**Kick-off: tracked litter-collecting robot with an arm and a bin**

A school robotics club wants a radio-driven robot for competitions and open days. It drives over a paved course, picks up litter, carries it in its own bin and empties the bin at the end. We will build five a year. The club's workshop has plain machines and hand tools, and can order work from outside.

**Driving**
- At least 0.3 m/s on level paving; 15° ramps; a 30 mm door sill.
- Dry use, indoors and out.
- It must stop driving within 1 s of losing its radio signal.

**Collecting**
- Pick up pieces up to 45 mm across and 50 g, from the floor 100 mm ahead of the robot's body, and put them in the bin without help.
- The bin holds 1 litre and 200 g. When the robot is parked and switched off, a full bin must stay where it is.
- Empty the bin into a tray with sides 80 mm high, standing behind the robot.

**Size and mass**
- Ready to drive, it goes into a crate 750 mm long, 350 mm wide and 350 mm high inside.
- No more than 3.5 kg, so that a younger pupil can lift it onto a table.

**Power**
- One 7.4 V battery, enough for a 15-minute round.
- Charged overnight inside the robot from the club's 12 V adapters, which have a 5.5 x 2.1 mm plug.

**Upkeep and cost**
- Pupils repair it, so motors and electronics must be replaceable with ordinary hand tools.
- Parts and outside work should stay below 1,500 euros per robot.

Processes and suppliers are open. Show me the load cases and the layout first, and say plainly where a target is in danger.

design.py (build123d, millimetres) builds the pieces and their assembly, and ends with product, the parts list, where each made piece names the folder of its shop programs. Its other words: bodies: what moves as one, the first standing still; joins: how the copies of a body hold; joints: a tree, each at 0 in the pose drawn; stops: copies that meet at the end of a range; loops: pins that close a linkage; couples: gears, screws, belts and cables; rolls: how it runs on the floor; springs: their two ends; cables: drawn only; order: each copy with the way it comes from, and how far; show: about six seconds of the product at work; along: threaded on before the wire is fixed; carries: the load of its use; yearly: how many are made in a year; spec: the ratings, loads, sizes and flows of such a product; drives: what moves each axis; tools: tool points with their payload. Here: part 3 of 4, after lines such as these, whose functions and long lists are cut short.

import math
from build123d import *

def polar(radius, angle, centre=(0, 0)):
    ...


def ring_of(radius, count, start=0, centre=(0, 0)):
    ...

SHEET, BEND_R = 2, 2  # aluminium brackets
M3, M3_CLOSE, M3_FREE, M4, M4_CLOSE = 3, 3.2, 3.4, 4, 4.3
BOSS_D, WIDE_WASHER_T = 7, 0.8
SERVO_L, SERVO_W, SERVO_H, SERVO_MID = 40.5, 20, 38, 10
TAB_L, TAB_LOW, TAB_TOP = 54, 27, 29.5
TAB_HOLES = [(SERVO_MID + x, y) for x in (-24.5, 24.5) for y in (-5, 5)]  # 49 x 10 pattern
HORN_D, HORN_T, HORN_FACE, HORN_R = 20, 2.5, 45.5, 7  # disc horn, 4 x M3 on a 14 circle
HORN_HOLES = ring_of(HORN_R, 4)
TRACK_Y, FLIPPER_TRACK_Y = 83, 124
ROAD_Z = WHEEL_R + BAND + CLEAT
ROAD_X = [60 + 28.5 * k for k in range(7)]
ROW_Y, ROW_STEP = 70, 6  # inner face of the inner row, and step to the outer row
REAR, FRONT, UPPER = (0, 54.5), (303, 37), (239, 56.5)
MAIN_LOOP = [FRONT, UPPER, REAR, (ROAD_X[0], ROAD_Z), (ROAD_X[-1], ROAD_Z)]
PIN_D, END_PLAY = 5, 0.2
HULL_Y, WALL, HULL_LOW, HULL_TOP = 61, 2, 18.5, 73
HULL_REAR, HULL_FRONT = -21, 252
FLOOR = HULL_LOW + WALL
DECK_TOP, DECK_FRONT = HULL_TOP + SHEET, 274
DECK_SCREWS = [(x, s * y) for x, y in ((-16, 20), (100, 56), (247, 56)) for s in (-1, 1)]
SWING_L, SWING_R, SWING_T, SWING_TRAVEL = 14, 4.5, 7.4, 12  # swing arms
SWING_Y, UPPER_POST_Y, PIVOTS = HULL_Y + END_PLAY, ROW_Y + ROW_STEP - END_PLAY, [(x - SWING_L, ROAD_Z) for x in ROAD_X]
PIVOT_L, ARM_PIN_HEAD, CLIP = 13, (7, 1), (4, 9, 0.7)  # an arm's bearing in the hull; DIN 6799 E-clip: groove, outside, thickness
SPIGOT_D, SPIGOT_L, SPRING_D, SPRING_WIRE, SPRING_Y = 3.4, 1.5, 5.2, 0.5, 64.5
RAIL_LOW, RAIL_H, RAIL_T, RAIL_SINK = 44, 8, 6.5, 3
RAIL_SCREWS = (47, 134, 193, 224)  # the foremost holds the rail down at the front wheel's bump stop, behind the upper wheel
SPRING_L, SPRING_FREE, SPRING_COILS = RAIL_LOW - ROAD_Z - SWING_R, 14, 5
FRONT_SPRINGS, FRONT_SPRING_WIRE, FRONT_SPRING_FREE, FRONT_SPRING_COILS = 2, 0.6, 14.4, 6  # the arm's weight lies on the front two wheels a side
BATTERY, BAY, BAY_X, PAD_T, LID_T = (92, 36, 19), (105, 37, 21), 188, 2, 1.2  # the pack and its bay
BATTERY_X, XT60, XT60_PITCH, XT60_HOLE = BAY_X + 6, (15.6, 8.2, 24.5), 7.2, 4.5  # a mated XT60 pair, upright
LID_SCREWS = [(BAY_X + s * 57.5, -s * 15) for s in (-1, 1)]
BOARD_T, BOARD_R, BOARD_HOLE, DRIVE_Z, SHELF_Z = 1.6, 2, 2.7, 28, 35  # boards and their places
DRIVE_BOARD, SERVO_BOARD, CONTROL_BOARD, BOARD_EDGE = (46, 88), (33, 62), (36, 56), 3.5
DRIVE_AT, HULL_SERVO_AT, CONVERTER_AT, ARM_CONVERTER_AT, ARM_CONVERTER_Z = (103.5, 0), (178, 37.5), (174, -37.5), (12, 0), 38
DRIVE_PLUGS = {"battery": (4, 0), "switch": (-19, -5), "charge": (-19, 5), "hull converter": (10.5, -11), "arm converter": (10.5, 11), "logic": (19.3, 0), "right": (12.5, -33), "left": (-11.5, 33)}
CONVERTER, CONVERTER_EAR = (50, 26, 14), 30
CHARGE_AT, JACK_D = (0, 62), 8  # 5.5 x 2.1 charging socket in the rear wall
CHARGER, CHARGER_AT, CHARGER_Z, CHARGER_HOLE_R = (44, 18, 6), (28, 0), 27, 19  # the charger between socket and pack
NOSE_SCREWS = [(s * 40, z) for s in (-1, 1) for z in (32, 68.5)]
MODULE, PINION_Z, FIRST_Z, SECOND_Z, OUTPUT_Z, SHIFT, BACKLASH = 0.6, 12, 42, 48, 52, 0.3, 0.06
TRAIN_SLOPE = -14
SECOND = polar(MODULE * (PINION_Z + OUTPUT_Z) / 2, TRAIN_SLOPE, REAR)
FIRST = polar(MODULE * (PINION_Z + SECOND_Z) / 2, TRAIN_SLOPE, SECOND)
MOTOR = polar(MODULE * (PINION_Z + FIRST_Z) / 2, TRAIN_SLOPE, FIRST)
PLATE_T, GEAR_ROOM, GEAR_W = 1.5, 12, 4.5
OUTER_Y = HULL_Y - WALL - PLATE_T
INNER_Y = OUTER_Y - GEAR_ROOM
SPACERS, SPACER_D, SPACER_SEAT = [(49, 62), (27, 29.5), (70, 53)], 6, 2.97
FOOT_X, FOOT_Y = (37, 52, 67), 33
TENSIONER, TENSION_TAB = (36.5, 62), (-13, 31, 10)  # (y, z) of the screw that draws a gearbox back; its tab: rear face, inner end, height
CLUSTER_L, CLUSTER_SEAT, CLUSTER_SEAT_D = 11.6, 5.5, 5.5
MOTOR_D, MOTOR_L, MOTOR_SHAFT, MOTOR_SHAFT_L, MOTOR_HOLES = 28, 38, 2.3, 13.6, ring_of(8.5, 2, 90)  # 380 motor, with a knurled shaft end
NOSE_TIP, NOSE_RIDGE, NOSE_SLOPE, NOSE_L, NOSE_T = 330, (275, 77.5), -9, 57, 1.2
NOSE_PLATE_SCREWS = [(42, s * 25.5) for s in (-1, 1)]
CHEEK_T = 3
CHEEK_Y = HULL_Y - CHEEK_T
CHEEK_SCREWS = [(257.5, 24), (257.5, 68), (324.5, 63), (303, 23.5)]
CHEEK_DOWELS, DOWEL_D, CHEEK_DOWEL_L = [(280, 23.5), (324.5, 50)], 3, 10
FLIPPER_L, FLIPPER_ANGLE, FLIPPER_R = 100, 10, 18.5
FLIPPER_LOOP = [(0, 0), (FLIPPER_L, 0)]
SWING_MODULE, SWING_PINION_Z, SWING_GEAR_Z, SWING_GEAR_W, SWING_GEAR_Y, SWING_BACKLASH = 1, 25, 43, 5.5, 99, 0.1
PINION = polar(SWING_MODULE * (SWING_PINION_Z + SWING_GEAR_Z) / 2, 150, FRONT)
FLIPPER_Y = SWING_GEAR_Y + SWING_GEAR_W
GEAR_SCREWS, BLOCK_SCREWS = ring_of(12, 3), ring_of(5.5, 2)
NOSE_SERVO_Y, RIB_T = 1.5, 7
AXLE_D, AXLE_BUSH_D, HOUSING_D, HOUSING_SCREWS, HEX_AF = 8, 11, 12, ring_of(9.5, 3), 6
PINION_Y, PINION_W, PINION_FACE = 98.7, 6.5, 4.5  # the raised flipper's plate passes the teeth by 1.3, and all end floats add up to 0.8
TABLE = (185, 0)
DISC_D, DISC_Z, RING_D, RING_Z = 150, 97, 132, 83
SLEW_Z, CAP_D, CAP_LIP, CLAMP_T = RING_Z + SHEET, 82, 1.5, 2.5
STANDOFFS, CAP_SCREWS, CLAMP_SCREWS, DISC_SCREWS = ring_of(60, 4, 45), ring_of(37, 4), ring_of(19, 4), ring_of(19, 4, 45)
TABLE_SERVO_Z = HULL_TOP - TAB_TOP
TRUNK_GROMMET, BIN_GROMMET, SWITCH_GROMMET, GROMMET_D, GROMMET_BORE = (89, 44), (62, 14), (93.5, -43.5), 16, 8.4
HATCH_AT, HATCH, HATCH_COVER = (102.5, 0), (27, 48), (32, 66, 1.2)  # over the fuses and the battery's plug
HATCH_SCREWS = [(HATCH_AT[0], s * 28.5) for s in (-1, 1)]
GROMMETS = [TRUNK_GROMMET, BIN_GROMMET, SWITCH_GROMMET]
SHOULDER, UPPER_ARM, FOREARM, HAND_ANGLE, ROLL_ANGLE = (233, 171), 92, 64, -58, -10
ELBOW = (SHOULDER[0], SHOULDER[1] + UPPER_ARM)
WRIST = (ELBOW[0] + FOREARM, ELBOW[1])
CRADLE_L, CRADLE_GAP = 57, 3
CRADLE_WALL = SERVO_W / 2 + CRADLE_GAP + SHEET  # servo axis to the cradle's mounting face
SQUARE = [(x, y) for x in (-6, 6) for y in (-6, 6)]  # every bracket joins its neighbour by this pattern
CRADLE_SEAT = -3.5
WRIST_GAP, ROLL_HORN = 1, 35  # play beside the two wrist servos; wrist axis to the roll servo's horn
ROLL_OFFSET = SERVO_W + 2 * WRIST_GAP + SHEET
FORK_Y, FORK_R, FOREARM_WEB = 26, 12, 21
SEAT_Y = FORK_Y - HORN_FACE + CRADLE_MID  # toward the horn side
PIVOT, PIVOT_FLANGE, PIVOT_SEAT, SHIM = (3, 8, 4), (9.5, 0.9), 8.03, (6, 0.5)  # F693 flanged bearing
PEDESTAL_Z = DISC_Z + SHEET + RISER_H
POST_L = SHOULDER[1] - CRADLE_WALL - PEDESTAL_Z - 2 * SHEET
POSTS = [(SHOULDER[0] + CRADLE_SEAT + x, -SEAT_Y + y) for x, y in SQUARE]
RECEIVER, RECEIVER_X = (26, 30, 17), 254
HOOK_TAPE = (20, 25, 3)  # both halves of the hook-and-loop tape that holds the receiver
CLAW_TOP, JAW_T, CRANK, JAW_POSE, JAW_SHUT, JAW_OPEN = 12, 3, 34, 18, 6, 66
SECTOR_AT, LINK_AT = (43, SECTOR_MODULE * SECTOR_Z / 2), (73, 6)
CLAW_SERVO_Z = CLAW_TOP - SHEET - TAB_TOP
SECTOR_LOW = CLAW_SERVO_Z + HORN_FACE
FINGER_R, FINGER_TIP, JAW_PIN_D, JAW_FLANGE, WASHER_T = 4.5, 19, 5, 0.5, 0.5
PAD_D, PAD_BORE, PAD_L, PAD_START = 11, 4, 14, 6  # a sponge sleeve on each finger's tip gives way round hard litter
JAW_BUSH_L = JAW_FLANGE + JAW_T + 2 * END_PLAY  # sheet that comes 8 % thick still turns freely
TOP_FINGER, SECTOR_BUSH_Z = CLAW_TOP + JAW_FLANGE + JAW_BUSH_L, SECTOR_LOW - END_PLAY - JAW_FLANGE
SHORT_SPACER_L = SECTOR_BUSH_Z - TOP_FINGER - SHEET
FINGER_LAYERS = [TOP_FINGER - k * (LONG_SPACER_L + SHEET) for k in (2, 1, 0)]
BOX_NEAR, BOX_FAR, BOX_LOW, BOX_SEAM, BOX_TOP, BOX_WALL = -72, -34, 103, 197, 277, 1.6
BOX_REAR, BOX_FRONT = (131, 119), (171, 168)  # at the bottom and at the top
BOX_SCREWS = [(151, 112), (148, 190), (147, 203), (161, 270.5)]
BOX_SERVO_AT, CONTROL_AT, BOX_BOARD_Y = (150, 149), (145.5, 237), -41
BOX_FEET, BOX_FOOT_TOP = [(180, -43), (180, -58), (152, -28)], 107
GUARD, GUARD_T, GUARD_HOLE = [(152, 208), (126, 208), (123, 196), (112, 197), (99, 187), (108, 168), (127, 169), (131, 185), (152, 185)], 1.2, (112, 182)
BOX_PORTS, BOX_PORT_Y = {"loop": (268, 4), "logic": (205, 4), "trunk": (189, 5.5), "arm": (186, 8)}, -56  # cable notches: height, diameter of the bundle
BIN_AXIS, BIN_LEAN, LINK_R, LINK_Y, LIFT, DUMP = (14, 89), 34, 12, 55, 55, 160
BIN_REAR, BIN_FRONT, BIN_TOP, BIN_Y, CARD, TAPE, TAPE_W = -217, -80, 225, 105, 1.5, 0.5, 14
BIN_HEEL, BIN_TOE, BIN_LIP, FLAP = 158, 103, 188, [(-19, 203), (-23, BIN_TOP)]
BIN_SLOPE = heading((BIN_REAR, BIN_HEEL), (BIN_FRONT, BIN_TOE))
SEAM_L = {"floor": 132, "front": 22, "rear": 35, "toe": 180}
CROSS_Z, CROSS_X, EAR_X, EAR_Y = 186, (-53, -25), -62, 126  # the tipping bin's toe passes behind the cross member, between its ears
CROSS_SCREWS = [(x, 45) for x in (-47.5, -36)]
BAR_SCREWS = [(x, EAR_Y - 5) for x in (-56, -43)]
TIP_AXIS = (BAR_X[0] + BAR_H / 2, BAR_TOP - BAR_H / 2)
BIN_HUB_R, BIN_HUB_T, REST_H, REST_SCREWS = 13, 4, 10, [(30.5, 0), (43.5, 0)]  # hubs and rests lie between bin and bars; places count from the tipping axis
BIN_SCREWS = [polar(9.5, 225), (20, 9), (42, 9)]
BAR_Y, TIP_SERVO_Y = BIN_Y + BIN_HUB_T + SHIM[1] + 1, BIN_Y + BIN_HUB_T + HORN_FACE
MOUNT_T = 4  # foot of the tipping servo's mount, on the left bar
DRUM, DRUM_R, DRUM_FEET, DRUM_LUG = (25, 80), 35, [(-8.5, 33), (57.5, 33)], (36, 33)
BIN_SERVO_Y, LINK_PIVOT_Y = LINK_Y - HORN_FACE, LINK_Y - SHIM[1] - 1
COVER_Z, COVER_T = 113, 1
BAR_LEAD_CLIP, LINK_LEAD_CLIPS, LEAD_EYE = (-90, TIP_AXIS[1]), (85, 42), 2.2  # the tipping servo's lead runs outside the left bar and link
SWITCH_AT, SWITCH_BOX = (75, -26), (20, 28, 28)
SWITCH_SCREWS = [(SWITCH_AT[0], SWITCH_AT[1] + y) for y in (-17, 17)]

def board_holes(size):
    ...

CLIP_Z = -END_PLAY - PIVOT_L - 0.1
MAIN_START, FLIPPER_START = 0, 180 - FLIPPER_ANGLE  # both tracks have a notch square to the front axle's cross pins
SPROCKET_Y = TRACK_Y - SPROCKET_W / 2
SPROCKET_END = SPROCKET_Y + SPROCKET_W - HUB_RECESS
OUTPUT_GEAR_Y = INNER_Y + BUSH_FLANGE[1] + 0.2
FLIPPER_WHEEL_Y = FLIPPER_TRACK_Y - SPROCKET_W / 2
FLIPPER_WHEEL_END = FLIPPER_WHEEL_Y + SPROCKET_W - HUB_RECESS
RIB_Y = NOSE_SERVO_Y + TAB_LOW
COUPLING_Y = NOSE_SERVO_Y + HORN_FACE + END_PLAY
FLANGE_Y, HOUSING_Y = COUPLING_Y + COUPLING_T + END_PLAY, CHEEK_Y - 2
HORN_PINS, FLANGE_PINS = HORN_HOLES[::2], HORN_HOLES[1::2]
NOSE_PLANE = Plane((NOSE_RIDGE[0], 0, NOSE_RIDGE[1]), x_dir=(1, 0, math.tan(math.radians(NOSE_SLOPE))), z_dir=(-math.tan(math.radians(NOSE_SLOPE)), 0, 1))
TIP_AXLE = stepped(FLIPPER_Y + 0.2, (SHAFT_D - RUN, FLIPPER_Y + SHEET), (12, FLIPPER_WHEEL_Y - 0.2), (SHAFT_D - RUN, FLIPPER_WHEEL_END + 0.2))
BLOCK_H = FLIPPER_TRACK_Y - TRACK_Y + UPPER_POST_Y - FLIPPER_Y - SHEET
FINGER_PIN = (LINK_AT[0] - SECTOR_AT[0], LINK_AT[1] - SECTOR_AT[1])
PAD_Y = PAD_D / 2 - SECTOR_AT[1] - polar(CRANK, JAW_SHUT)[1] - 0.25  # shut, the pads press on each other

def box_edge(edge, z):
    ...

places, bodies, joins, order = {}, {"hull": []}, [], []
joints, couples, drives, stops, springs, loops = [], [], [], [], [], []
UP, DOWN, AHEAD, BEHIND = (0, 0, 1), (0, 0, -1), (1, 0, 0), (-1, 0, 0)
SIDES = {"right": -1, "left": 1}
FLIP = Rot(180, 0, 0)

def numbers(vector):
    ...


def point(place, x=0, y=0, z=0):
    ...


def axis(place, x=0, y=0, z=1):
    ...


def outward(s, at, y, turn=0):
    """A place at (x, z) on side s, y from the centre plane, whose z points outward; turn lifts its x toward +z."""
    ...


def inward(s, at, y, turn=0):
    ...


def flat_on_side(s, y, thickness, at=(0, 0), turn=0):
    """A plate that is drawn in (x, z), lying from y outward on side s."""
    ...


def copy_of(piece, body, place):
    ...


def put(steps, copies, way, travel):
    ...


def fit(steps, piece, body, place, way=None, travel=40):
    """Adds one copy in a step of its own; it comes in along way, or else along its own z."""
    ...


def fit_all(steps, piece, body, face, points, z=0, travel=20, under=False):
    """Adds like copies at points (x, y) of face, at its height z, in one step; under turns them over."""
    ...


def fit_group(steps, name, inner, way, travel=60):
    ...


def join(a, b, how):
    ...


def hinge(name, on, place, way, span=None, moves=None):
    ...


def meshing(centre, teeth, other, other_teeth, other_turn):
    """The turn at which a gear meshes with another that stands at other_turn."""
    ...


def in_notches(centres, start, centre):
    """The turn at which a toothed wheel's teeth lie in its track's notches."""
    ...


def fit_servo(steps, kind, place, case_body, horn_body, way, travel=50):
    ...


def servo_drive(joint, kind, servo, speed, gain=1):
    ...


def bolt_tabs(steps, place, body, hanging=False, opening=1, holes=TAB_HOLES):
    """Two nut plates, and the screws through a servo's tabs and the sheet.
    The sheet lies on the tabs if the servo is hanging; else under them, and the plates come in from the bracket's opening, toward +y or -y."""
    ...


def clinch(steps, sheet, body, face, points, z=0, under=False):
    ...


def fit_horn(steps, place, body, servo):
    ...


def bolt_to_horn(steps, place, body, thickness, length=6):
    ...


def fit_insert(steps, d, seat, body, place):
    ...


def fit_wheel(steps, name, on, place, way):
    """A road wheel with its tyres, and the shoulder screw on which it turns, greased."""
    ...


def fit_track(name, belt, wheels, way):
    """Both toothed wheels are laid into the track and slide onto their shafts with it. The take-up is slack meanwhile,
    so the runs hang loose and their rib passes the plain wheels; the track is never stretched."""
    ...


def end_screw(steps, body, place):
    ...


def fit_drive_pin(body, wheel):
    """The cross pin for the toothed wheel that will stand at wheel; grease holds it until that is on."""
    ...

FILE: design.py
def build_gearbox(side, s):
    steps, frame_steps, shaft_steps, track_body, rotor = [], [], [], f"{side} track", f"{side} rotor"
    inside, outside = (0, -s, 0), (0, s, 0)
    turn = in_notches(MAIN_LOOP, MAIN_START, REAR)
    second = meshing(SECOND, PINION_Z, REAR, OUTPUT_Z, turn)
    first = meshing(FIRST, PINION_Z, SECOND, SECOND_Z, second)
    plate = fit(steps, "Gearbox outer plate", "hull", flat_on_side(s, OUTER_Y, PLATE_T))
    join(fit(steps, "Bush", "hull", outward(s, REAR, OUTER_Y), inside), plate, "press")
    clinch(steps, plate, "hull", inward(s, (RAIL_SCREWS[0], RAIL_LOW + RAIL_H / 2), OUTER_Y), [(0, 0)])
    for at in SPACERS:
        join(fit(steps, "Gearbox spacer", "hull", outward(s, at, INNER_Y), inside), plate, "press")
    for at in (FIRST, SECOND):
        join(fit(steps, "Gear axle", "hull", outward(s, at, INNER_Y), inside), plate, "press")

    def cluster(name, small, piece, place):
        inner = []
        pinion = fit(inner, small, name, place)
        wheel = join(fit(inner, piece, name, place * Pos(0, 0, CLUSTER_SEAT - GEAR_W), axis(place, z=-1)), pinion, "press")
        fit_group(steps, name, inner, inside)
        hinge(name, "hull", place, (0, 1, 0))
        return pinion, wheel

    play = (GEAR_ROOM - CLUSTER_L) / 2
    pinion_2, wheel_2 = cluster(f"{side} second cluster", "Output pinion", "Second wheel", inward(s, SECOND, OUTER_Y - play, second))
    shaft = fit(shaft_steps, "Output shaft", track_body, outward(s, REAR, 0, turn))
    output = join(fit(shaft_steps, "Output gear", track_body, outward(s, REAR, OUTPUT_GEAR_Y, turn), inside), shaft, "press")
    fit_group(steps, f"{side} output", shaft_steps, inside, 80)
    pinion_1, wheel_1 = cluster(f"{side} first cluster", "Cluster pinion", "First wheel", outward(s, FIRST, INNER_Y + play, first))
    frame = fit(frame_steps, f"{side.title()} gearbox frame", "hull", Pos())
    join(fit(frame_steps, "Bush", "hull", inward(s, REAR, INNER_Y), outside), frame, "press")
    clinch(frame_steps, frame, "hull", Pos(), [(x, s * FOOT_Y) for x in FOOT_X], FLOOR + PLATE_T)
    clinch(frame_steps, frame, "hull", Plane.YZ.offset(TENSION_TAB[0] + PLATE_T).location, [(s * TENSIONER[0], TENSIONER[1])])
    face = outward(s, MOTOR, INNER_Y - PLATE_T, TRAIN_SLOPE)
    motor = [copy_of("Motor", "hull", face), copy_of("Motor shaft", rotor, face)]
    put(frame_steps, motor, inside, 40)
    fit_all(frame_steps, "Screw M2.5x5", "hull", face, MOTOR_HOLES, PLATE_T)
    pinion = join(fit(frame_steps, "Motor pinion", rotor, outward(s, MOTOR, INNER_Y + 1, meshing(MOTOR, PINION_Z, FIRST, FIRST_Z, first))), motor[1], "press")
    fit_group(steps, f"{side} motor plate", frame_steps, inside)
    for at in SPACERS:
        fit(steps, "Screw M3x6", "hull", inward(s, at, INNER_Y - PLATE_T), travel=20)
    fit_group(order, f"{side} gearbox", steps, UP, 80)
    hinge(track_body, "hull", outward(s, REAR, OUTER_Y), (0, 1, 0))
    hinge(rotor, "hull", face, (0, 1, 0))
    couples.extend([{"follows": f"{side} second cluster", "drive": track_body, "ratio": -OUTPUT_Z / PINION_Z, "between": [pinion_2, output]},
                    {"follows": f"{side} first cluster", "drive": f"{side} second cluster", "ratio": -SECOND_Z / PINION_Z, "between": [pinion_1, wheel_2]},
                    {"follows": rotor, "drive": f"{side} first cluster", "ratio": -FIRST_Z / PINION_Z, "between": [pinion, wheel_1]}])
    drives.append({"joint": track_body, "by": motor, "rated": 0.6, "peak": 1.0, "speed": 1000})


PINION_TURN = meshing(PINION, SWING_PINION_Z, FRONT, SWING_GEAR_Z, FLIPPER_ANGLE)


def build_nose():
    steps = []
    block_copy = fit(steps, "Nose block", "hull", Pos())
    for side, s in SIDES.items():
        body, servo_steps, shaft_steps, cheek_steps, outside, inside = f"{side} pinion", [], [], [], (0, s, 0), (0, -s, 0)
        at_y = lambda y: outward(s, PINION, y, PINION_TURN)
        for at in CHEEK_DOWELS:
            join(fit(steps, "Cheek dowel", "hull", outward(s, at, HULL_Y - CHEEK_DOWEL_L), travel=15), block_copy, "glue")
        place, horn = outward(s, PINION, NOSE_SERVO_Y), at_y(NOSE_SERVO_Y)
        servo = fit_servo(servo_steps, "Servo", place, "hull", body, outside)
        fit_horn(servo_steps, horn, body, servo)
        fit(servo_steps, "Screw M3x6", body, horn * Pos(0, 0, HORN_FACE), travel=20)
        fit_all(servo_steps, "Coupling screw", body, horn, HORN_PINS, HORN_FACE)
        fit_group(steps, f"{side} flipper servo", servo_steps, UP)
        fit_all(steps, "Tapping screw 3.5", "hull", place, TAB_HOLES, TAB_TOP, 60)
        fit(steps, "Coupling disc", body, at_y(COUPLING_Y))
        # The glue of dowels and inner bush sets with axle and cheek in place, which lines them up
        join(fit(steps, "Bush", "hull", inward(s, FRONT, RIB_Y), outside), block_copy, "glue")
        fit(steps, "Front axle", f"{side} front axle", outward(s, FRONT, 0), travel=60)
        cheek = fit(cheek_steps, "Nose cheek", "hull", flat_on_side(s, CHEEK_Y, CHEEK_T))
        join(fit(cheek_steps, "Axle bush", "hull", outward(s, FRONT, 0)), cheek, "press")
        fit(cheek_steps, "Pinion housing", "hull", outward(s, PINION, 0))
        fit_all(cheek_steps, "Screw M3x6", "hull", outward(s, PINION, HULL_Y + 2.5), HOUSING_SCREWS, travel=50)
        fit(shaft_steps, "Pinion shaft", body, at_y(0))
        fit_all(shaft_steps, "Coupling screw", body, at_y(FLANGE_Y), FLANGE_PINS, under=True)
        fit_group(cheek_steps, f"{side} pinion shaft", shaft_steps, inside)
        fit_group(steps, f"{side} cheek", cheek_steps, outside, 100)
        for at in CHEEK_SCREWS:
            fit(steps, "Tapping screw 2.9", "hull", outward(s, at, HULL_Y), travel=90)
        hinge(body, "hull", outward(s, PINION, HULL_Y), (0, -1, 0))
        hinge(f"{side} front axle", "hull", outward(s, FRONT, HULL_Y), (0, 1, 0))
        servo_drive(f"{side} flipper", "Servo", servo, 45, 0.88 * SWING_GEAR_Z / SWING_PINION_Z)
    fit(steps, "Nose plate", "hull", NOSE_PLANE.location)
    fit_all(steps, "Tapping screw 2.9", "hull", NOSE_PLANE.location, NOSE_PLATE_SCREWS, NOSE_T)
    fit_group(order, "nose", steps, AHEAD)
    for y, z in NOSE_SCREWS:
        fit(order, "Tapping screw 2.9", "hull", Pos(HULL_FRONT - WALL, y, z) * Rot(0, -90, 0), travel=12)


def build_swing_arms(side, s):
    """Each arm goes in with its pin, greased; an E-clip inside the hull keeps it there."""
    arms = []
    for k, pivot in enumerate(PIVOTS):
        steps, name, place = [], f"{side} arm {k + 1}", outward(s, pivot, SWING_Y)
        arm = fit(steps, "Outer swing arm" if k % 2 else "Inner swing arm", name, place)
        fit_insert(steps, M4, arm, name, outward(s, (ROAD_X[k], ROAD_Z), ROW_Y + ROW_STEP * (k % 2) - END_PLAY))
        pin = join(fit(steps, "Arm pin", name, place), arm, "press")
        fit_group(order, name, steps, (0, s, 0), 30)
        join(fit(order, "E-clip", name, outward(s, pivot, SWING_Y + CLIP_Z - CLIP[2], -90), UP, 12), pin, "snap")
        hinge(name, "hull", outward(s, pivot, HULL_Y - PIVOT_L / 2), (0, -1, 0), (0, SWING_TRAVEL))
        arms.append((name, arm))
    return arms

def build_running_gear(side, s, arms):
    outside, track_body, axle = (0, s, 0), f"{side} track", f"{side} front axle"
    for k, (name, _) in enumerate(arms):
        seat = Pos(ROAD_X[k], s * SPRING_Y, ROAD_Z + SWING_R)
        spring = copy_of("Rear spring" if k == 0 else "Suspension spring" if k < len(arms) - FRONT_SPRINGS else "Front spring", "hull", seat)
        order.append({"put": [spring], "path": [[0, 0, 3], [0, 30 * s, 0]]})
        springs.append({"copy": spring, "from": [name, point(seat)], "to": ["hull", point(seat, z=SPRING_L)]})
    rail = copy_of(f"{side.title()} spring rail", "hull", Pos())
    order.append({"put": [rail], "path": [[0, 0, 10], [0, 30 * s, 0]]})
    rail_screw = lambda x: outward(s, (x, RAIL_LOW + RAIL_H / 2), HULL_Y + RAIL_T - RAIL_SINK)
    for x in RAIL_SCREWS[1:]:
        fit(order, "Tapping screw 2.9", "hull", rail_screw(x), travel=20)
    wheels = {}
    for k in (0, 2, 4, 6, 1, 3, 5):
        name, arm = arms[k]
        stops.extend([{"joint": name, "at": 0, "between": [arm, "Hull tub-1"]}, {"joint": name, "at": SWING_TRAVEL, "between": [arm, rail]}])
        wheel = f"{side} wheel {k + 1}"
        wheels[wheel] = fit_wheel(order, wheel, name, outward(s, (ROAD_X[k], ROAD_Z), ROW_Y + ROW_STEP * (k % 2)), DOWN if k % 2 else outside)
    wheel = f"{side} upper wheel"
    wheels[wheel] = fit_wheel(order, wheel, "hull", outward(s, UPPER, ROW_Y + ROW_STEP), UP)
    sprocket = copy_of("Sprocket", track_body, fit_drive_pin(track_body, outward(s, REAR, SPROCKET_Y, in_notches(MAIN_LOOP, MAIN_START, REAR))))
    wheels[axle] = copy_of("Front wheel", axle, fit_drive_pin(axle, outward(s, FRONT, SPROCKET_Y)))
    belt = copy_of("Main track", "hull", outward(-1, (0, 0), -s * TRACK_Y))
    fit_track(f"{side} main track", belt, [sprocket, wheels[axle]], outside)
    end_screw(order, track_body, outward(s, REAR, SPROCKET_END))
    # The screw in the rear wall draws the gearbox back until 50 g sinks the top run 5 mm, which is 6 N of tension; four screws then clamp it
    tensioner, feet = Pos(HULL_REAR, s * TENSIONER[0], TENSIONER[1]) * Rot(0, -90, 0), [(x, s * FOOT_Y) for x in FOOT_X]
    fit(order, "Washer", "hull", tensioner, travel=15)
    fit(order, "Screw M3x16", "hull", tensioner * Pos(0, 0, WASHER_T))
    fit_all(order, "Wide washer", "hull", Pos(), feet, HULL_LOW, under=True)
    fit_all(order, "Screw M3x8", "hull", Pos(), feet, HULL_LOW - WIDE_WASHER_T, under=True)
    fit(order, "Screw M3x10", "hull", rail_screw(RAIL_SCREWS[0]), travel=50)
    couples.extend({"follows": name, "drive": track_body, "between": [sprocket, wheel], "belt": belt} for name, wheel in wheels.items())


def build_flipper(side, s):
    steps, body, axle, tip, outside, inside = [], f"{side} flipper", f"{side} front axle", f"{side} tip wheel", (0, s, 0), (0, -s, 0)
    at = lambda y: outward(s, FRONT, y, FLIPPER_ANGLE)
    pinion = fit(order, "Flipper pinion", f"{side} pinion", outward(s, PINION, PINION_Y, PINION_TURN))
    end_screw(order, f"{side} pinion", outward(s, PINION, PINION_Y + PINION_W))
    wheel = fit(steps, "Flipper gear", body, at(SWING_GEAR_Y))
    join(fit(steps, "Bush", body, at(SWING_GEAR_Y), inside), wheel, "press")
    fit(steps, "Flipper plate", body, at(FLIPPER_Y))
    fit_all(steps, "Screw M3x6", body, at(FLIPPER_Y + SHEET), GEAR_SCREWS)
    middle = at(FLIPPER_Y + SHEET) * Pos(FLIPPER_L / 2, 0, 0)
    seat = fit(steps, "Wheel block", body, middle)
    fit_all(steps, "Tapping screw 2.9", body, middle, BLOCK_SCREWS, -SHEET, under=True)
    fit_insert(steps, M4, seat, body, middle * Pos(0, 0, BLOCK_H))
    roller = fit_wheel(steps, f"{side} middle wheel", body, middle * Pos(0, 0, BLOCK_H + END_PLAY), outside)
    end = at(0) * Pos(FLIPPER_L, 0, 0)
    fit(steps, "Tip axle", body, end)
    end_screw(steps, body, end * Pos(0, 0, FLIPPER_Y) * FLIP)  # tightened last, with the axle pushed out in its slot until the track is taut
    fit_group(order, body, steps, outside)
    turn = FLIPPER_ANGLE + in_notches(FLIPPER_LOOP, FLIPPER_START, FLIPPER_LOOP[1])
    tip_place = outward(s, polar(FLIPPER_L, FLIPPER_ANGLE, FRONT), FLIPPER_WHEEL_Y, turn)
    sprocket, tip_wheel = copy_of("Sprocket", axle, fit_drive_pin(axle, outward(s, FRONT, FLIPPER_WHEEL_Y))), copy_of("Tip wheel", tip, tip_place)
    belt = copy_of("Flipper track", body, outward(-1, FRONT, -s * FLIPPER_TRACK_Y, FLIPPER_ANGLE))
    fit_track(f"{side} flipper track", belt, [sprocket, tip_wheel], outside)
    end_screw(order, axle, outward(s, FRONT, FLIPPER_WHEEL_END))
    end_screw(order, body, end * Pos(0, 0, TIP_AXLE[-1][1]))
    hinge(body, "hull", at(FLIPPER_Y), (0, -1, 0), (-30 - FLIPPER_ANGLE, 90 - FLIPPER_ANGLE))
    hinge(tip, body, tip_place, (0, 1, 0))
    couples.extend([{"follows": f"{side} pinion", "drive": body, "ratio": -SWING_GEAR_Z / SWING_PINION_Z, "between": [pinion, wheel]},
                    {"follows": tip, "drive": axle, "between": [sprocket, tip_wheel], "belt": belt},
                    {"follows": f"{side} middle wheel", "drive": axle, "between": [sprocket, roller], "belt": belt}])


DRIVE_PLACE, HULL_SERVO_PLACE = Pos(*DRIVE_AT, DRIVE_Z), Pos(*HULL_SERVO_AT, SHELF_Z) * Rot(0, 0, 90)
HULL_CONVERTER, ARM_CONVERTER = Pos(*CONVERTER_AT, SHELF_Z), Pos(*ARM_CONVERTER_AT, ARM_CONVERTER_Z) * Rot(0, 0, 90)
BATTERY_PLUG, CHARGE_PLACE = DRIVE_PLACE * Pos(*DRIVE_PLUGS["battery"], BOARD_T), Pos(HULL_REAR, *CHARGE_AT) * Rot(0, -90, 0)
CHARGER_PLACE = Pos(*CHARGER_AT, CHARGER_Z) * Rot(0, 0, 90)
TIP_SERVO = inward(1, TIP_AXIS, TIP_SERVO_Y, 180)
LEAD_CLIPS = [outward(1, BAR_LEAD_CLIP, BAR_Y + SHEET), *(outward(1, polar(reach, 90 + BIN_LEAN, BIN_AXIS), LINK_Y + SHEET, BIN_LEAN - 90) for reach in LINK_LEAD_CLIPS)]
BOX_SERVO_PLACE, CONTROL_PLACE = outward(-1, BOX_SERVO_AT, -BOX_BOARD_Y), outward(-1, CONTROL_AT, -BOX_BOARD_Y)
TABLE_PLACE = Pos(*TABLE, 0)
TABLE_SERVO = TABLE_PLACE * Pos(0, 0, TABLE_SERVO_Z) * Rot(0, 0, 180)
DECK_PORT = Pos(*TRUNK_GROMMET, HULL_TOP - 4) * FLIP
SWITCH_PLACE = Pos(*SWITCH_AT, DECK_TOP + SWITCH_BOX[2]) * Rot(0, 0, 90)


def fit_board(steps, piece, body, place, size):
    name = fit(steps, piece, body, place, travel=60)
    fit_all(steps, "Tapping screw 2.2", body, place, board_holes(size), BOARD_T, 60)
    return name


def build_electrics():
    drive_board = fit_board(order, "Drive board", "hull", DRIVE_PLACE, DRIVE_BOARD)
    fit_board(order, "Servo board", "hull", HULL_SERVO_PLACE, SERVO_BOARD)
    fit(order, "Charging socket", "hull", CHARGE_PLACE)
    fit(order, "Socket nut", "hull", CHARGE_PLACE * Pos(0, 0, -WALL) * FLIP, travel=14)
    fit(order, "Charger", "hull", CHARGER_PLACE, travel=60)
    fit_all(order, "Tapping screw 2.2", "hull", CHARGER_PLACE, ring_of(CHARGER_HOLE_R, 2), BOARD_T, 60)
    for place in (HULL_CONVERTER, ARM_CONVERTER):
        fit(order, "Servo converter", "hull", place, travel=60)
        fit_all(order, "Tapping screw 2.2", "hull", place, ring_of(CONVERTER_EAR, 2), BOARD_T, 60)
    # The pack is charged in place, through the socket; its lid comes off only to renew it
    fit(order, "Battery", "hull", Pos(BATTERY_X, 0, HULL_LOW + PAD_T), DOWN)
    join(fit(order, "Battery plug", "hull", BATTERY_PLUG), drive_board, "solder")  # its lower half stands in the board
    steps = []
    join(fit(steps, "Battery lid", "hull", Pos(0, 0, HULL_LOW - LID_T)), fit(steps, "Battery pad", "hull", Pos(BATTERY_X, 0, HULL_LOW)), "glue")
    fit_group(order, "lid", steps, DOWN)
    fit_all(order, "Screw M3x6", "hull", Pos(), LID_SCREWS, HULL_LOW - LID_T, under=True)


def build_deck():
    steps, bearing_steps, switch_steps = [], [], []
    deck = fit(steps, "Deck", "hull", Pos(0, 0, HULL_TOP))
    for at in STANDOFFS:
        join(fit(steps, "Standoff", "hull", TABLE_PLACE * Pos(*at, HULL_TOP), DOWN), deck, "press")
    clinch(steps, deck, "hull", Pos(), [(x, s * y) for x, y in DRUM_FEET for s in (-1, 1)] + HATCH_SCREWS, HULL_TOP, under=True)
    for at in GROMMETS:
        join(fit(steps, "Grommet", "hull", Pos(*at, HULL_TOP), travel=15), deck, "snap")
    steps.append({"put": [copy_of("Relief tie 8", "hull", DECK_PORT)], "in_place": "tied"})
    servo = fit_servo(steps, "Light servo", TABLE_SERVO, "hull", "turntable", DOWN)
    bolt_tabs(steps, TABLE_SERVO, "hull", hanging=True, holes=TAB_HOLES[::3])  # left loose, so that the servo floats
    fit_horn(steps, TABLE_SERVO, "turntable", servo)
    fit(steps, "Screw M3x6", "turntable", TABLE_SERVO * Pos(0, 0, HORN_FACE), travel=20)
    fit_all(steps, "Coupling screw", "turntable", TABLE_SERVO, HORN_HOLES, HORN_FACE)  # their heads are greased
    fit(bearing_steps, "Bearing ring", "hull", TABLE_PLACE * Pos(0, 0, RING_Z))
    slew = TABLE_PLACE * Pos(0, 0, SLEW_Z)
    put(bearing_steps, [copy_of("Slew outer ring", "hull", slew), copy_of("Slew inner ring", "turntable", slew)], UP, 20)
    fit(bearing_steps, "Bearing cap", "hull", TABLE_PLACE)
    fit_all(bearing_steps, "Screw M3x8", "hull", TABLE_PLACE, CAP_SCREWS, RING_Z, under=True)
    fit(bearing_steps, "Turntable hub", "turntable", TABLE_PLACE)
    fit(bearing_steps, "Clamp ring", "turntable", TABLE_PLACE * Pos(0, 0, SLEW_Z - CLAMP_T), DOWN)
    fit_all(bearing_steps, "Countersunk screw", "turntable", TABLE_PLACE, CLAMP_SCREWS, SLEW_Z - CLAMP_T, under=True)
    fit_group(steps, "turntable bearing", bearing_steps, UP)
    fit_all(steps, "Screw M3x8", "hull", TABLE_PLACE, STANDOFFS, SLEW_Z)
    fit_all(steps, "Screw M4x10", "hull", TABLE_SERVO, TAB_HOLES[1:3], TAB_LOW, 30, under=True)  # the hub has centred the servo; now all four are tightened
    hinge("turntable", "hull", slew, UP, (-190, 80))
    servo_drive("turntable", "Light servo", servo, 60)
    for side, s in SIDES.items():
        drum_steps, place = [], outward(s, BIN_AXIS, BIN_SERVO_Y)
        drum = fit(drum_steps, f"{side.title()} bin drum", "hull", Pos())
        if s > 0:
            servo = fit_servo(drum_steps, "Servo", place, "hull", "bin lift", (0, -s, 0))
            fit_all(drum_steps, "Tapping screw 3.5", "hull", place, TAB_HOLES, TAB_LOW, 40, under=True)
            fit_horn(drum_steps, place, "bin lift", servo)
            servo_drive("bin lift", "Servo", servo, 30)
        else:
            fit_insert(drum_steps, M3, drum, "hull", outward(s, BIN_AXIS, LINK_PIVOT_Y))
        fit_group(steps, f"{side} bin drum", drum_steps, UP)
        fit_all(steps, "Screw M3x8", "hull", Pos(), [(x, s * y) for x, y in DRUM_FEET], DECK_TOP + 3, 45)
    fit(steps, "Servo cover", "hull", Pos())
    fit_all(steps, "Tapping screw 2.9", "hull", Pos(), [(DRUM_LUG[0], s * DRUM_LUG[1]) for s in (-1, 1)], COVER_Z + COVER_T)
    box = fit(switch_steps, "Switch box", "hull", Pos(*SWITCH_AT, DECK_TOP))
    join(fit(switch_steps, "Main switch", "hull", SWITCH_PLACE), box, "snap")
    fit_group(steps, "switch", switch_steps, UP)
    fit_all(steps, "Tapping screw 2.9", "hull", Pos(), SWITCH_SCREWS, HULL_TOP, under=True)
    # The deck is propped 100 mm above the open hull while its leads and the trunk's lower ends are plugged in; their slack then folds into the hull
    fit_group(order, "deck", steps, UP, 100)
    fit_all(order, "Tapping screw 2.9", "hull", Pos(), DECK_SCREWS, DECK_TOP, 50)
    fit(order, "Hatch cover", "hull", Pos(0, 0, DECK_TOP))
    fit_all(order, "Screw M3x6", "hull", Pos(), HATCH_SCREWS, DECK_TOP + HATCH_COVER[2])


def servo_frame(joint):
    """The servo's place for a joint whose z points to the horn's side."""
    return joint * Pos(0, 0, FORK_Y - HORN_FACE)


SHOULDER_AT, ELBOW_AT, WRIST_AT = outward(-1, SHOULDER, 0), outward(-1, ELBOW, 0, 180), outward(-1, WRIST, 0, HAND_ANGLE)
ROLL_SERVO = WRIST_AT * Plane((ROLL_HORN - HORN_FACE, ROLL_OFFSET, 0), x_dir=(0, 0, -1), z_dir=(1, 0, 0)).location
CLAW = ROLL_SERVO * Plane((0, 0, HORN_FACE), x_dir=(0, 0, 1), z_dir=(0, 1, 0)).location * Rot(ROLL_ANGLE, 0, 0)
CLAW_SERVO = CLAW * Pos(SECTOR_AT[0], -SECTOR_AT[1], CLAW_SERVO_Z) * Rot(0, 0, 180)


def fit_cradle(steps, piece, body, place):
    bracket = fit(steps, piece, body, place)
    clinch(steps, bracket, body, place, [(0, 0)], -CRADLE_GAP)
    return bracket


def fit_cradled_servo(steps, joint, kind, speed, place, horn, case_body, horn_body, opening=1):
    servo = fit_servo(steps, kind, place, case_body, horn_body, axis(place))
    bolt_tabs(steps, place, case_body, opening=opening)
    fit_horn(steps, horn, horn_body, servo)
    servo_drive(joint, kind, servo, speed)


def fit_pivot(steps, back, cheek, pin_body, cheek_body, length=8):
    """Carries a cheek on a flanged bearing, which is screwed to the face at back."""
    fit(steps, "Pivot shim", pin_body, back, travel=15)
    seat = back * Pos(0, 0, SHIM[1])
    rings = [copy_of("Pivot outer ring", cheek_body, seat), copy_of("Pivot inner ring", pin_body, seat)]
    put(steps, rings, axis(seat), 15)
    join(rings[0], cheek, "glue")  # with retaining compound; it sets where the bent sheet needs it
    fit(steps, f"Screw M3x{length}", pin_body, seat * Pos(0, 0, PIVOT[2]), travel=20)


def close_joint(steps, joint, horn, fork, case_body, fork_body):
    """Screws a fork's near cheek to the horn, and carries its far cheek on the flanged bearing."""
    bolt_to_horn(steps, horn, fork_body, SHEET)
    fit_pivot(steps, servo_frame(joint) * Pos(0, 0, -CRADLE_GAP - SHEET) * FLIP, fork, case_body, fork_body)


def build_disc():
    steps, cradle_steps, body = [], [], "turntable"
    clinch(steps, fit(steps, "Turntable disc", body, Pos(0, 0, DISC_Z)), body, Pos(), BOX_FEET, DISC_Z, under=True)
    fit(steps, "Riser", body, Pos(0, 0, DISC_Z + SHEET))
    pedestal = fit(steps, "Pedestal", body, Pos())
    for at in POSTS[2:] + POSTS[:2]:
        fit(steps, "Pedestal post", body, Pos(*at, PEDESTAL_Z + SHEET), BEHIND)
    fit_all(steps, "Screw M3x16", body, Pos(), POSTS, DISC_Z, 25, under=True)
    fit_cradle(cradle_steps, "Shoulder cradle", body, servo_frame(SHOULDER_AT))
    fit_group(steps, "shoulder cradle", cradle_steps, UP)
    fit_all(steps, "Screw M3x10", body, Pos(), POSTS, SHOULDER[1] - CRADLE_WALL + SHEET, 30)
    tape_z = PEDESTAL_Z + SHEET + POST_L - HOOK_TAPE[2]
    tape = join(fit(steps, "Receiver tape", body, Pos(RECEIVER_X, -SEAT_Y, tape_z), (0, 1, 0)), pedestal, "glue")
    join(fit(steps, "Radio receiver", body, Pos(RECEIVER_X, -SEAT_Y, tape_z - RECEIVER[2]), (0, 1, 0)), tape, "glue")  # each half sticks to its own side, and the halves part by hand
    fit_cradled_servo(steps, "shoulder", "Servo", 60, servo_frame(SHOULDER_AT), servo_frame(SHOULDER_AT), body, "upper arm")
    fit_group(order, "disc", steps, UP)
    fit_all(order, "Screw M3x8", body, TABLE_PLACE, DISC_SCREWS, DISC_Z + SHEET)


def port(name):
    """The place of the relief tie just inside one of the box's cable notches; z points out of the box."""
    z, way = BOX_PORTS[name][0], 1 if name == "arm" else -1
    return Plane((box_edge(BOX_FRONT if way > 0 else BOX_REAR, z) - way * (BOX_WALL + 2.6), BOX_PORT_Y, z), x_dir=(0, 1, 0), z_dir=(way, 0, 0)).location


def build_box():
    steps, body = [], "turntable"
    fit(steps, "Box back", body, Pos())
    fit_board(steps, "Servo board", body, BOX_SERVO_PLACE, SERVO_BOARD)
    fit_board(steps, "Control board", body, CONTROL_PLACE, CONTROL_BOARD)
    fit_group(order, "control box", steps, UP, 200)
    fit_all(order, "Screw M3x12", body, Pos(), BOX_FEET, BOX_FOOT_TOP, 30)
    # The trunk, the arm's leads and the receiver's are plugged into the bare boards; the covers' notches then slide over them
    for name, (_, bundle) in BOX_PORTS.items():
        order.append({"put": [copy_of(f"Relief tie {bundle}", body, port(name))], "in_place": "tied"})
    for piece in ("Box cover", "Box hood"):
        fit(order, piece, body, Pos(), (0, -1, 0), 50)
    fit(order, "Cable guard", body, flat_on_side(1, BOX_FAR, GUARD_T), (0, 1, 0), 3)
    for at in BOX_SCREWS:
        fit(order, "Tapping screw 2.9", body, outward(1, at, BOX_FAR + GUARD_T * (at in BOX_SCREWS[1:3])), travel=20)


def build_claw(steps, roll_horn):
    body = "claw"
    layer = lambda at, z: CLAW * Pos(*at, z)
    fit(steps, "Claw plate", body, CLAW, axis(ROLL_SERVO))
    bolt_to_horn(steps, roll_horn, body, SHEET)
    servo = fit_servo(steps, "Light servo", CLAW_SERVO, body, "jaws", axis(CLAW, z=-1))
    bolt_tabs(steps, CLAW_SERVO, body, hanging=True)
    horn = CLAW_SERVO * Rot(0, 0, 180 - JAW_POSE)
    fit_horn(steps, horn, "jaws", servo)
    servo_drive("jaws", "Light servo", servo, 60)
    sectors = {}
    for side, s in SIDES.items():
        jaw_steps, crank_body, link_body, finger_body = [], "jaws" if s < 0 else "idle sector", f"{side} jaw link", f"{side} finger"
        pivot, root = (SECTOR_AT[0], s * SECTOR_AT[1]), (LINK_AT[0], s * LINK_AT[1])
        knuckle, wrist = polar(CRANK, s * JAW_POSE, pivot), polar(CRANK, s * JAW_POSE, root)
        finger = lambda z: layer(knuckle, z) if s > 0 else layer(knuckle, z + SHEET) * FLIP
        crank = layer(pivot, SECTOR_LOW) * Rot(0, 0, s * JAW_POSE) * (Pos(0, 0, JAW_T) * FLIP if s > 0 else Pos())
        up, down, top = axis(CLAW), axis(CLAW, z=-1), SECTOR_BUSH_Z + JAW_BUSH_L
        # The finger's three layers, with crank and link on their bushes
        lowest, middle, highest = FINGER_LAYERS
        layers = [fit(jaw_steps, "Finger", finger_body, finger(lowest))]
        fit_all(jaw_steps, "Long spacer", finger_body, CLAW, [knuckle, wrist], lowest + SHEET)
        layers.append(fit(jaw_steps, "Finger", finger_body, finger(middle), up))
        fit(jaw_steps, "Long spacer", finger_body, layer(knuckle, middle + SHEET))
        fit(jaw_steps, "Short spacer", finger_body, layer(wrist, middle + SHEET))
        fit(jaw_steps, "Washer", finger_body, layer(wrist, middle + SHEET + SHORT_SPACER_L))
        fit(jaw_steps, "Jaw link", link_body, layer(root, CLAW_TOP + JAW_FLANGE + END_PLAY) * Rot(0, 0, s * JAW_POSE))
        fit(jaw_steps, "Jaw bush", finger_body, layer(wrist, highest) * FLIP, up)
        layers.append(fit(jaw_steps, "Finger", finger_body, finger(highest), up))
        fit(jaw_steps, "Screw M3x35", finger_body, layer(wrist, highest + SHEET), travel=50)
        fit(jaw_steps, "Short spacer", finger_body, layer(knuckle, highest + SHEET))
        fit(jaw_steps, "Jaw bush", finger_body, layer(knuckle, SECTOR_BUSH_Z))
        sectors[s] = fit(jaw_steps, "Drive sector" if s < 0 else "Idle sector", crank_body, crank, up)
        fit(jaw_steps, "Washer", finger_body, layer(knuckle, top))
        fit(jaw_steps, "Screw M3x45", finger_body, layer(knuckle, top + WASHER_T), travel=60)
        fit_all(jaw_steps, "Lock nut", finger_body, CLAW, [knuckle, wrist], lowest, under=True)
        for prong, z in zip(layers, FINGER_LAYERS):
            join(fit(jaw_steps, "Finger pad", finger_body, finger(z) * Pos(FINGER_PIN[0] + PAD_START, PAD_Y, SHEET / 2) * Rot(0, 90, 0), travel=20), prong, "glue")
        fit(steps, "Jaw bush", body, layer(root, CLAW_TOP))
        if s > 0:
            fit(steps, "Sector post", body, layer(pivot, CLAW_TOP))
            fit(steps, "Jaw bush", body, layer(pivot, SECTOR_BUSH_Z))
        fit_group(steps, f"{side} jaw", jaw_steps, up)
        if s < 0:
            bolt_to_horn(steps, horn, "jaws", JAW_T)
        for at, z, screw in [(root, CLAW_TOP + JAW_BUSH_L, "Screw M3x12"), (pivot, top, "Screw M3x25")][:2 if s > 0 else 1]:
            fit(steps, "Washer", body, layer(at, z))
            fit(steps, screw, body, layer(at, z + WASHER_T))
            fit(steps, "Lock nut", body, layer(at, CLAW_TOP - SHEET) * FLIP)
        hinge(crank_body, body, layer(pivot, SECTOR_LOW + 1), down, (JAW_SHUT - JAW_POSE, JAW_OPEN - JAW_POSE) if s < 0 else None)
        hinge(link_body, body, layer(root, CLAW_TOP + 2), down)
        hinge(finger_body, crank_body, layer(knuckle, SECTOR_LOW + 1), down)
        loops.append({"between": [link_body, finger_body], "at": point(layer(wrist, CLAW_TOP + 2)), "axis": up})
    couples.append({"follows": "idle sector", "drive": "jaws", "ratio": -1, "between": [sectors[1], sectors[-1]]})


def build_arm():
    upper, fore, hand, forks, webs = [], [], [], [], []
    for name, joint in (("lower fork", SHOULDER_AT), ("upper fork", ELBOW_AT)):
        steps, place = [], joint * Rot(0, 0, 90)
        forks.append(fit(steps, "U-bracket", "upper arm", place))
        webs.append(place * Plane.YZ.offset(UPPER_ARM / 2 - SHEET).location)
        clinch(steps, forks[-1], "upper arm", webs[-1], SQUARE[::3], under=True)
        fit_group(upper, name, steps, UP)
    for web in webs:
        fit_all(upper, "Screw M3x6", "upper arm", web, SQUARE[1:3], travel=15, under=True)
    lower_fork, upper_fork = forks
    fit_group(order, "upper arm", upper, UP)
    close_joint(order, SHOULDER_AT, servo_frame(SHOULDER_AT), lower_fork, "turntable", "upper arm")
    tab = Pos(ELBOW[0] - CRADLE_SEAT, -SEAT_Y, ELBOW[1] + CRADLE_WALL)
    clinch(fore, fit_cradle(fore, "Elbow cradle", "forearm", servo_frame(ELBOW_AT)), "forearm", tab, SQUARE, -SHEET, under=True)
    fit_cradled_servo(fore, "elbow", "Servo", 60, servo_frame(ELBOW_AT), servo_frame(ELBOW_AT), "forearm", "upper arm")
    forearm = fit(fore, "Forearm", "forearm", outward(-1, WRIST, 0), UP)
    fit_all(fore, "Screw M3x6", "forearm", tab, SQUARE, SHEET, 15)
    fit_group(order, "forearm", fore, UP)
    close_joint(order, ELBOW_AT, servo_frame(ELBOW_AT), upper_fork, "forearm", "upper arm")
    fit_cradle(hand, "Wrist bracket", "wrist", servo_frame(WRIST_AT))
    wrist_horn = servo_frame(outward(-1, WRIST, 0))
    fit_cradled_servo(hand, "wrist pitch", "Light servo", 90, servo_frame(WRIST_AT), wrist_horn, "wrist", "forearm", -1)
    roll_horn = ROLL_SERVO * Rot(0, 0, ROLL_ANGLE + 45)
    fit_cradled_servo(hand, "wrist roll", "Light servo", 90, ROLL_SERVO, roll_horn, "wrist", "claw")
    build_claw(hand, roll_horn)
    fit_group(order, "hand", hand, AHEAD, 80)
    close_joint(order, WRIST_AT, wrist_horn, forearm, "wrist", "forearm")
    order.append({"put": [join(copy_of("Cable tie", "upper arm", Pos()), upper_fork, "tie")], "in_place": "tied"})
    # The ranges are each joint's own; the controller keeps the hand off the nose, the pedestal and the bin.
    hinge("shoulder", "turntable", SHOULDER_AT, (0, 1, 0), (-90, 90), "upper arm")
    hinge("elbow", "upper arm", ELBOW_AT, (0, -1, 0), (-25, 155), "forearm")
    hinge("wrist pitch", "forearm", WRIST_AT, (0, -1, 0), (-95, 85), "wrist")
    hinge("wrist roll", "wrist", CLAW, axis(ROLL_SERVO), (-90 - ROLL_ANGLE, 90 - ROLL_ANGLE), "claw")


def fit_bin_bar(bin_steps, side, s):
    """A bar with its rest and its hub, built aside and screwed to the bin from within."""
    steps, body, outside, inside = [], "bin lift", (0, s, 0), (0, -s, 0)
    at = lambda y: outward(-1, TIP_AXIS, -s * y)
    bar = fit(steps, f"{side.title()} bin bar", body, Pos())
    rest = fit(steps, "Bin rest", body, flat_on_side(s, BAR_Y - BIN_HUB_T, BIN_HUB_T, TIP_AXIS), inside)
    hub_place, face = flat_on_side(s, BIN_Y, BIN_HUB_T, TIP_AXIS), outward(s, TIP_AXIS, BAR_Y + SHEET)
    if s > 0:
        fit(steps, "Tip servo mount", body, face)
        fit_all(steps, "Screw M3x10", body, face, REST_SCREWS, MOUNT_T)
        servo = fit_servo(steps, "Light servo", TIP_SERVO, body, "bin", outside)
        fit_all(steps, "Tapping screw 3.5", body, TIP_SERVO, TAB_HOLES, TAB_LOW, 40, under=True)
        fit_horn(steps, TIP_SERVO, "bin", servo)
        fit(steps, "Screw M3x6", "bin", TIP_SERVO * Pos(0, 0, HORN_FACE), travel=20)
        hub = fit(steps, "Drive hub", "bin", hub_place, inside)
        fit_all(steps, "Countersunk screw", "bin", hub_place, HORN_HOLES, BIN_HUB_T)
        join(fit(steps, "Cable clip", body, LEAD_CLIPS[0], travel=10), bar, "glue")
        servo_drive("bin", "Light servo", servo, 60)
    else:
        fit_all(steps, "Screw M3x6", body, face, REST_SCREWS)
        hub = fit(steps, "Idle hub", "bin", hub_place, inside)
        fit_pivot(steps, at(BIN_Y + BIN_HUB_T), bar, "bin", body)
    fit_group(bin_steps, f"{side} bin bar", steps, outside)
    fit_all(bin_steps, "Wide washer", "bin", at(BIN_Y - CARD), BIN_SCREWS, under=s < 0)
    fit_all(bin_steps, "Screw M3x6", "bin", at(BIN_Y - CARD - WIDE_WASHER_T), BIN_SCREWS, under=s < 0)
    stops.append({"joint": "bin", "at": 0, "between": [hub, rest]})


def build_bin():
    steps, body, lift = [], "bin", "bin lift"
    for side, s in SIDES.items():
        link = fit(order, f"{side.title()} bin link", lift, Pos(), (0, s, 0), 30)
        stops.append({"joint": lift, "at": 0, "between": [link, f"{side.title()} bin drum-1"]})
        if s > 0:
            bolt_to_horn(order, outward(s, BIN_AXIS, BIN_SERVO_Y), lift, SHEET)
            for place in LEAD_CLIPS[1:]:
                join(fit(order, "Cable clip", lift, place, travel=10), link, "glue")
        else:
            fit_pivot(order, outward(s, BIN_AXIS, LINK_PIVOT_Y), link, "hull", lift, 10)
    fit(order, "Cross member", lift, Pos())
    trough = fit(steps, "Bin trough", body, Pos())
    panels = {s: join(fit(steps, "Bin side", body, flat_on_side(s, BIN_Y - CARD, CARD), (0, s, 0)), trough, "glue") for s in SIDES.values()}
    join(fit(steps, "Corner lap", body, flat_on_side(-1, BIN_Y, TAPE), travel=15), panels[-1], "glue")
    floor = ((BIN_REAR + BIN_FRONT) / 2, (BIN_HEEL + BIN_TOE) / 2)
    for s, panel in panels.items():
        for piece, (x, z), facing in (("Floor strip", floor, BIN_SLOPE - 90), ("Front strip", (BIN_FRONT, BIN_TOE + 21 + SEAM_L["front"] / 2), 0), ("Rear strip", (BIN_REAR, BIN_TOP - SEAM_L["rear"] / 2), 180)):
            nx, nz = polar(1, facing)
            place = Plane((x, s * BIN_Y, z), x_dir=(0, -s, 0), z_dir=Vector(0, -s, 0).cross(Vector(-nx, 0, -nz))).location
            join(join(fit(steps, piece, body, place, numbers((nx, s, nz)), 15), trough, "glue"), panel, "glue")
    join(fit(steps, "Toe strip", body, Pos(), (0.6, 0, -0.8), 15), trough, "glue")
    flap = join(fit(steps, "Bin flap", body, flat_on_side(1, BIN_Y - CARD, CARD), AHEAD), panels[1], "glue")
    within = flat_on_side(1, BIN_Y - CARD - TAPE, TAPE)
    join(join(fit(steps, "Flap strip", body, within, travel=15), flap, "glue"), panels[1], "glue")
    join(fit(steps, "Side strip", body, within, travel=15), panels[1], "glue")
    for side, s in SIDES.items():
        fit_bin_bar(steps, side, s)
    for points in (CROSS_SCREWS, BAR_SCREWS):
        if points is BAR_SCREWS:
            fit_group(order, "bin", steps, BEHIND, 100)
        spots = [(x, s * y) for x, y in points for s in (-1, 1)]
        fit_all(order, "Screw M3x8", lift, Pos(), spots, CROSS_Z + SHEET)
        fit_all(order, "Lock nut", lift, Pos(), spots, CROSS_Z - SHEET, 15, under=True)
    # Carried, the links lie on their wedges and the bin on its rests, and neither servo bears any load.
    hinge(lift, "hull", Pos(BIN_AXIS[0], 0, BIN_AXIS[1]), (0, -1, 0), (-LIFT, 0))
    hinge(body, lift, Pos(TIP_AXIS[0], 0, TIP_AXIS[1]), (0, -1, 0), (0, DUMP))


hull_copy = fit(order, "Hull tub", "hull", Pos())
for lid_screw in LID_SCREWS:
    fit_insert(order, M3, hull_copy, "hull", Pos(*lid_screw, HULL_LOW) * FLIP)
build_nose()
for name_of_side, sign in SIDES.items():
    fit_insert(order, M4, hull_copy, "hull", outward(sign, UPPER, UPPER_POST_Y))
    swing_arms = build_swing_arms(name_of_side, sign)
    build_gearbox(name_of_side, sign)
    build_running_gear(name_of_side, sign, swing_arms)
    build_flipper(name_of_side, sign)
build_electrics()
build_deck()
build_disc()
build_arm()
build_box()
build_bin()

# ---- Cables
# 7.4 V, 40 A: lithium pack with its protection board, 14 AWG leads, XT60 plug on the drive board under the deck's hatch, two MOSFETs that the main switch turns on.
#   The switch carries only their gate current, and cuts every drive. With every drive at its peak the pack gives 2 x 11 + 2 x 5 = 32 A, and 35 A when nearly flat.
#   Track motors: a 7.5 A fuse and a DRV8874 bridge each, by a red and a black wire and an XT30 plug. The bridge chops at 5 A, which is the peak torque,
#     and reports its current; the controller stops a motor that has stood at that limit for 1 s.
#   Two converters, 11 A each (12.5 A x 6 V at 92 %): a 15 A fuse each, by a red and a black wire and an XT30 plug.
#   Charging, from a 12 V adapter: socket in the rear wall, charger (8.4 V, 1 A), XH plug, 3 A fuse, pack, whose board balances the cells.
#     The charger's input diode keeps the socket's pin dead and blocks a reversed plug; the XH plug doesn't fit the main switch's PH socket.
# 6 V, 15 A, twice: each converter feeds one servo board by a pair of wires, 5 x 2.5 = 12.5 A with all its servos stalled.
#   Each servo's plug has a resettable 2.6 A fuse against a shorted lead, and a shunt that the controller reads over the bus; a servo holds its own potentiometer and driver.
#   A servo that takes over 1.4 A, its rated torque, for 0.5 s is backed off until it takes less. The jaws close only until they take 0.5 A: 3 N on the pads.
#   Servo board in the hull, plugs 1 to 5: turntable, two flippers, bin lift, bin tipping. Its address link stays open: 0x40 and 0x48 on the bus.
#   Servo board in the box, plugs 1 to 5: shoulder, elbow, wrist pitch, wrist roll, jaws. A jumper closes its address link: 0x41 and 0x49.
# 5 V, 0.1 A for the controller and the radio receiver: from the controller's own regulator, which a 0.5 A fuse on the drive board feeds by the logic trunk.
#   The trunk also carries the bridges' inputs, their currents and the battery's voltage; the I2C bus runs from the control board to both servo boards.
# Each lead that crosses a joint has the slack for its whole range, and ends behind a relief tie.
# Each lead between deck and hull has a service loop, so that the deck lifts 100 mm with all of them plugged in.
# The robot has no brakes, encoders or fans. The controller stops the tracks after 0.5 s without radio.

cables = []
RED_WIRE, BLACK_WIRE, SERVO_WIRE = "#c8301e rubber", "black rubber", "#c04a20 rubber"
PLUG_H = 5  # a lead ends in its plug, this far above the board
HEADER_PITCH, JUMPER_R = 2.54, 4  # the address link's two pins, and the loop of the wire jumper on them


def cable(diameter, finish, *route):
    """route: body names, each followed by its points. The ends are (point, direction); at a bare point between them the cable's direction is a blend of the ways from the last point and to the next."""
    body, marks = None, []
    for item in route:
        if isinstance(item, str):
            body = item
        else:
            marks.append((body, *map(Vector, item)) if len(item) == 2 else (body, Vector(item), None))
    through = []
    for k, (body, here, way) in enumerate(marks):
        if way is None:
            before, after = here - marks[k - 1][1], marks[k + 1][1] - here
            way = before.normalized() * after.length + after.normalized() * before.length
        through.append([body, numbers(here), numbers(way.normalized())])
    cables.append({"d": diameter, "finish": finish, "through": through})


def leaves(place, at, shift=(0, 0)):
    return point(place, at[0] + shift[0], at[1] + shift[1], BOARD_T + PLUG_H), axis(place)


def enters(place, at, shift=(0, 0)):
    return leaves(place, at, shift)[0], axis(place, z=-1)


def passes(tie, x, y, reach=5):
    """Two points that lead a cable straight through a relief tie and its port, at (x, y) in the bundle; the port lies at reach along z."""
    return [(point(tie, x, y, z), axis(tie)) for z in sorted((reach, math.copysign(1.3, -reach)))]


def servo_lead(place):
    return point(place, SERVO_MID - SERVO_L / 2, 0, 4), axis(place, -1, 0, 0)


def converter_lead(place, end, across, way=1):
    """At one end (-1 or 1) of a converter; way is 1 for a lead that leaves and -1 for one that enters."""
    return point(place, end * CONVERTER[0] / 2, across, CONVERTER[2] / 2), axis(place, way * end, 0, 0)


def down_into(end, across):
    """A half turn from above the arm's converter down into one of its ends."""
    mouth, outside, radius = ARM_CONVERTER * Pos(end * CONVERTER[0] / 2, across, CONVERTER[2] / 2), axis(ARM_CONVERTER, end, 0, 0), 8.5
    return [(point(mouth, z=2 * radius), outside), (point(mouth, end * radius, 0, radius), DOWN), converter_lead(ARM_CONVERTER, end, across, -1)]
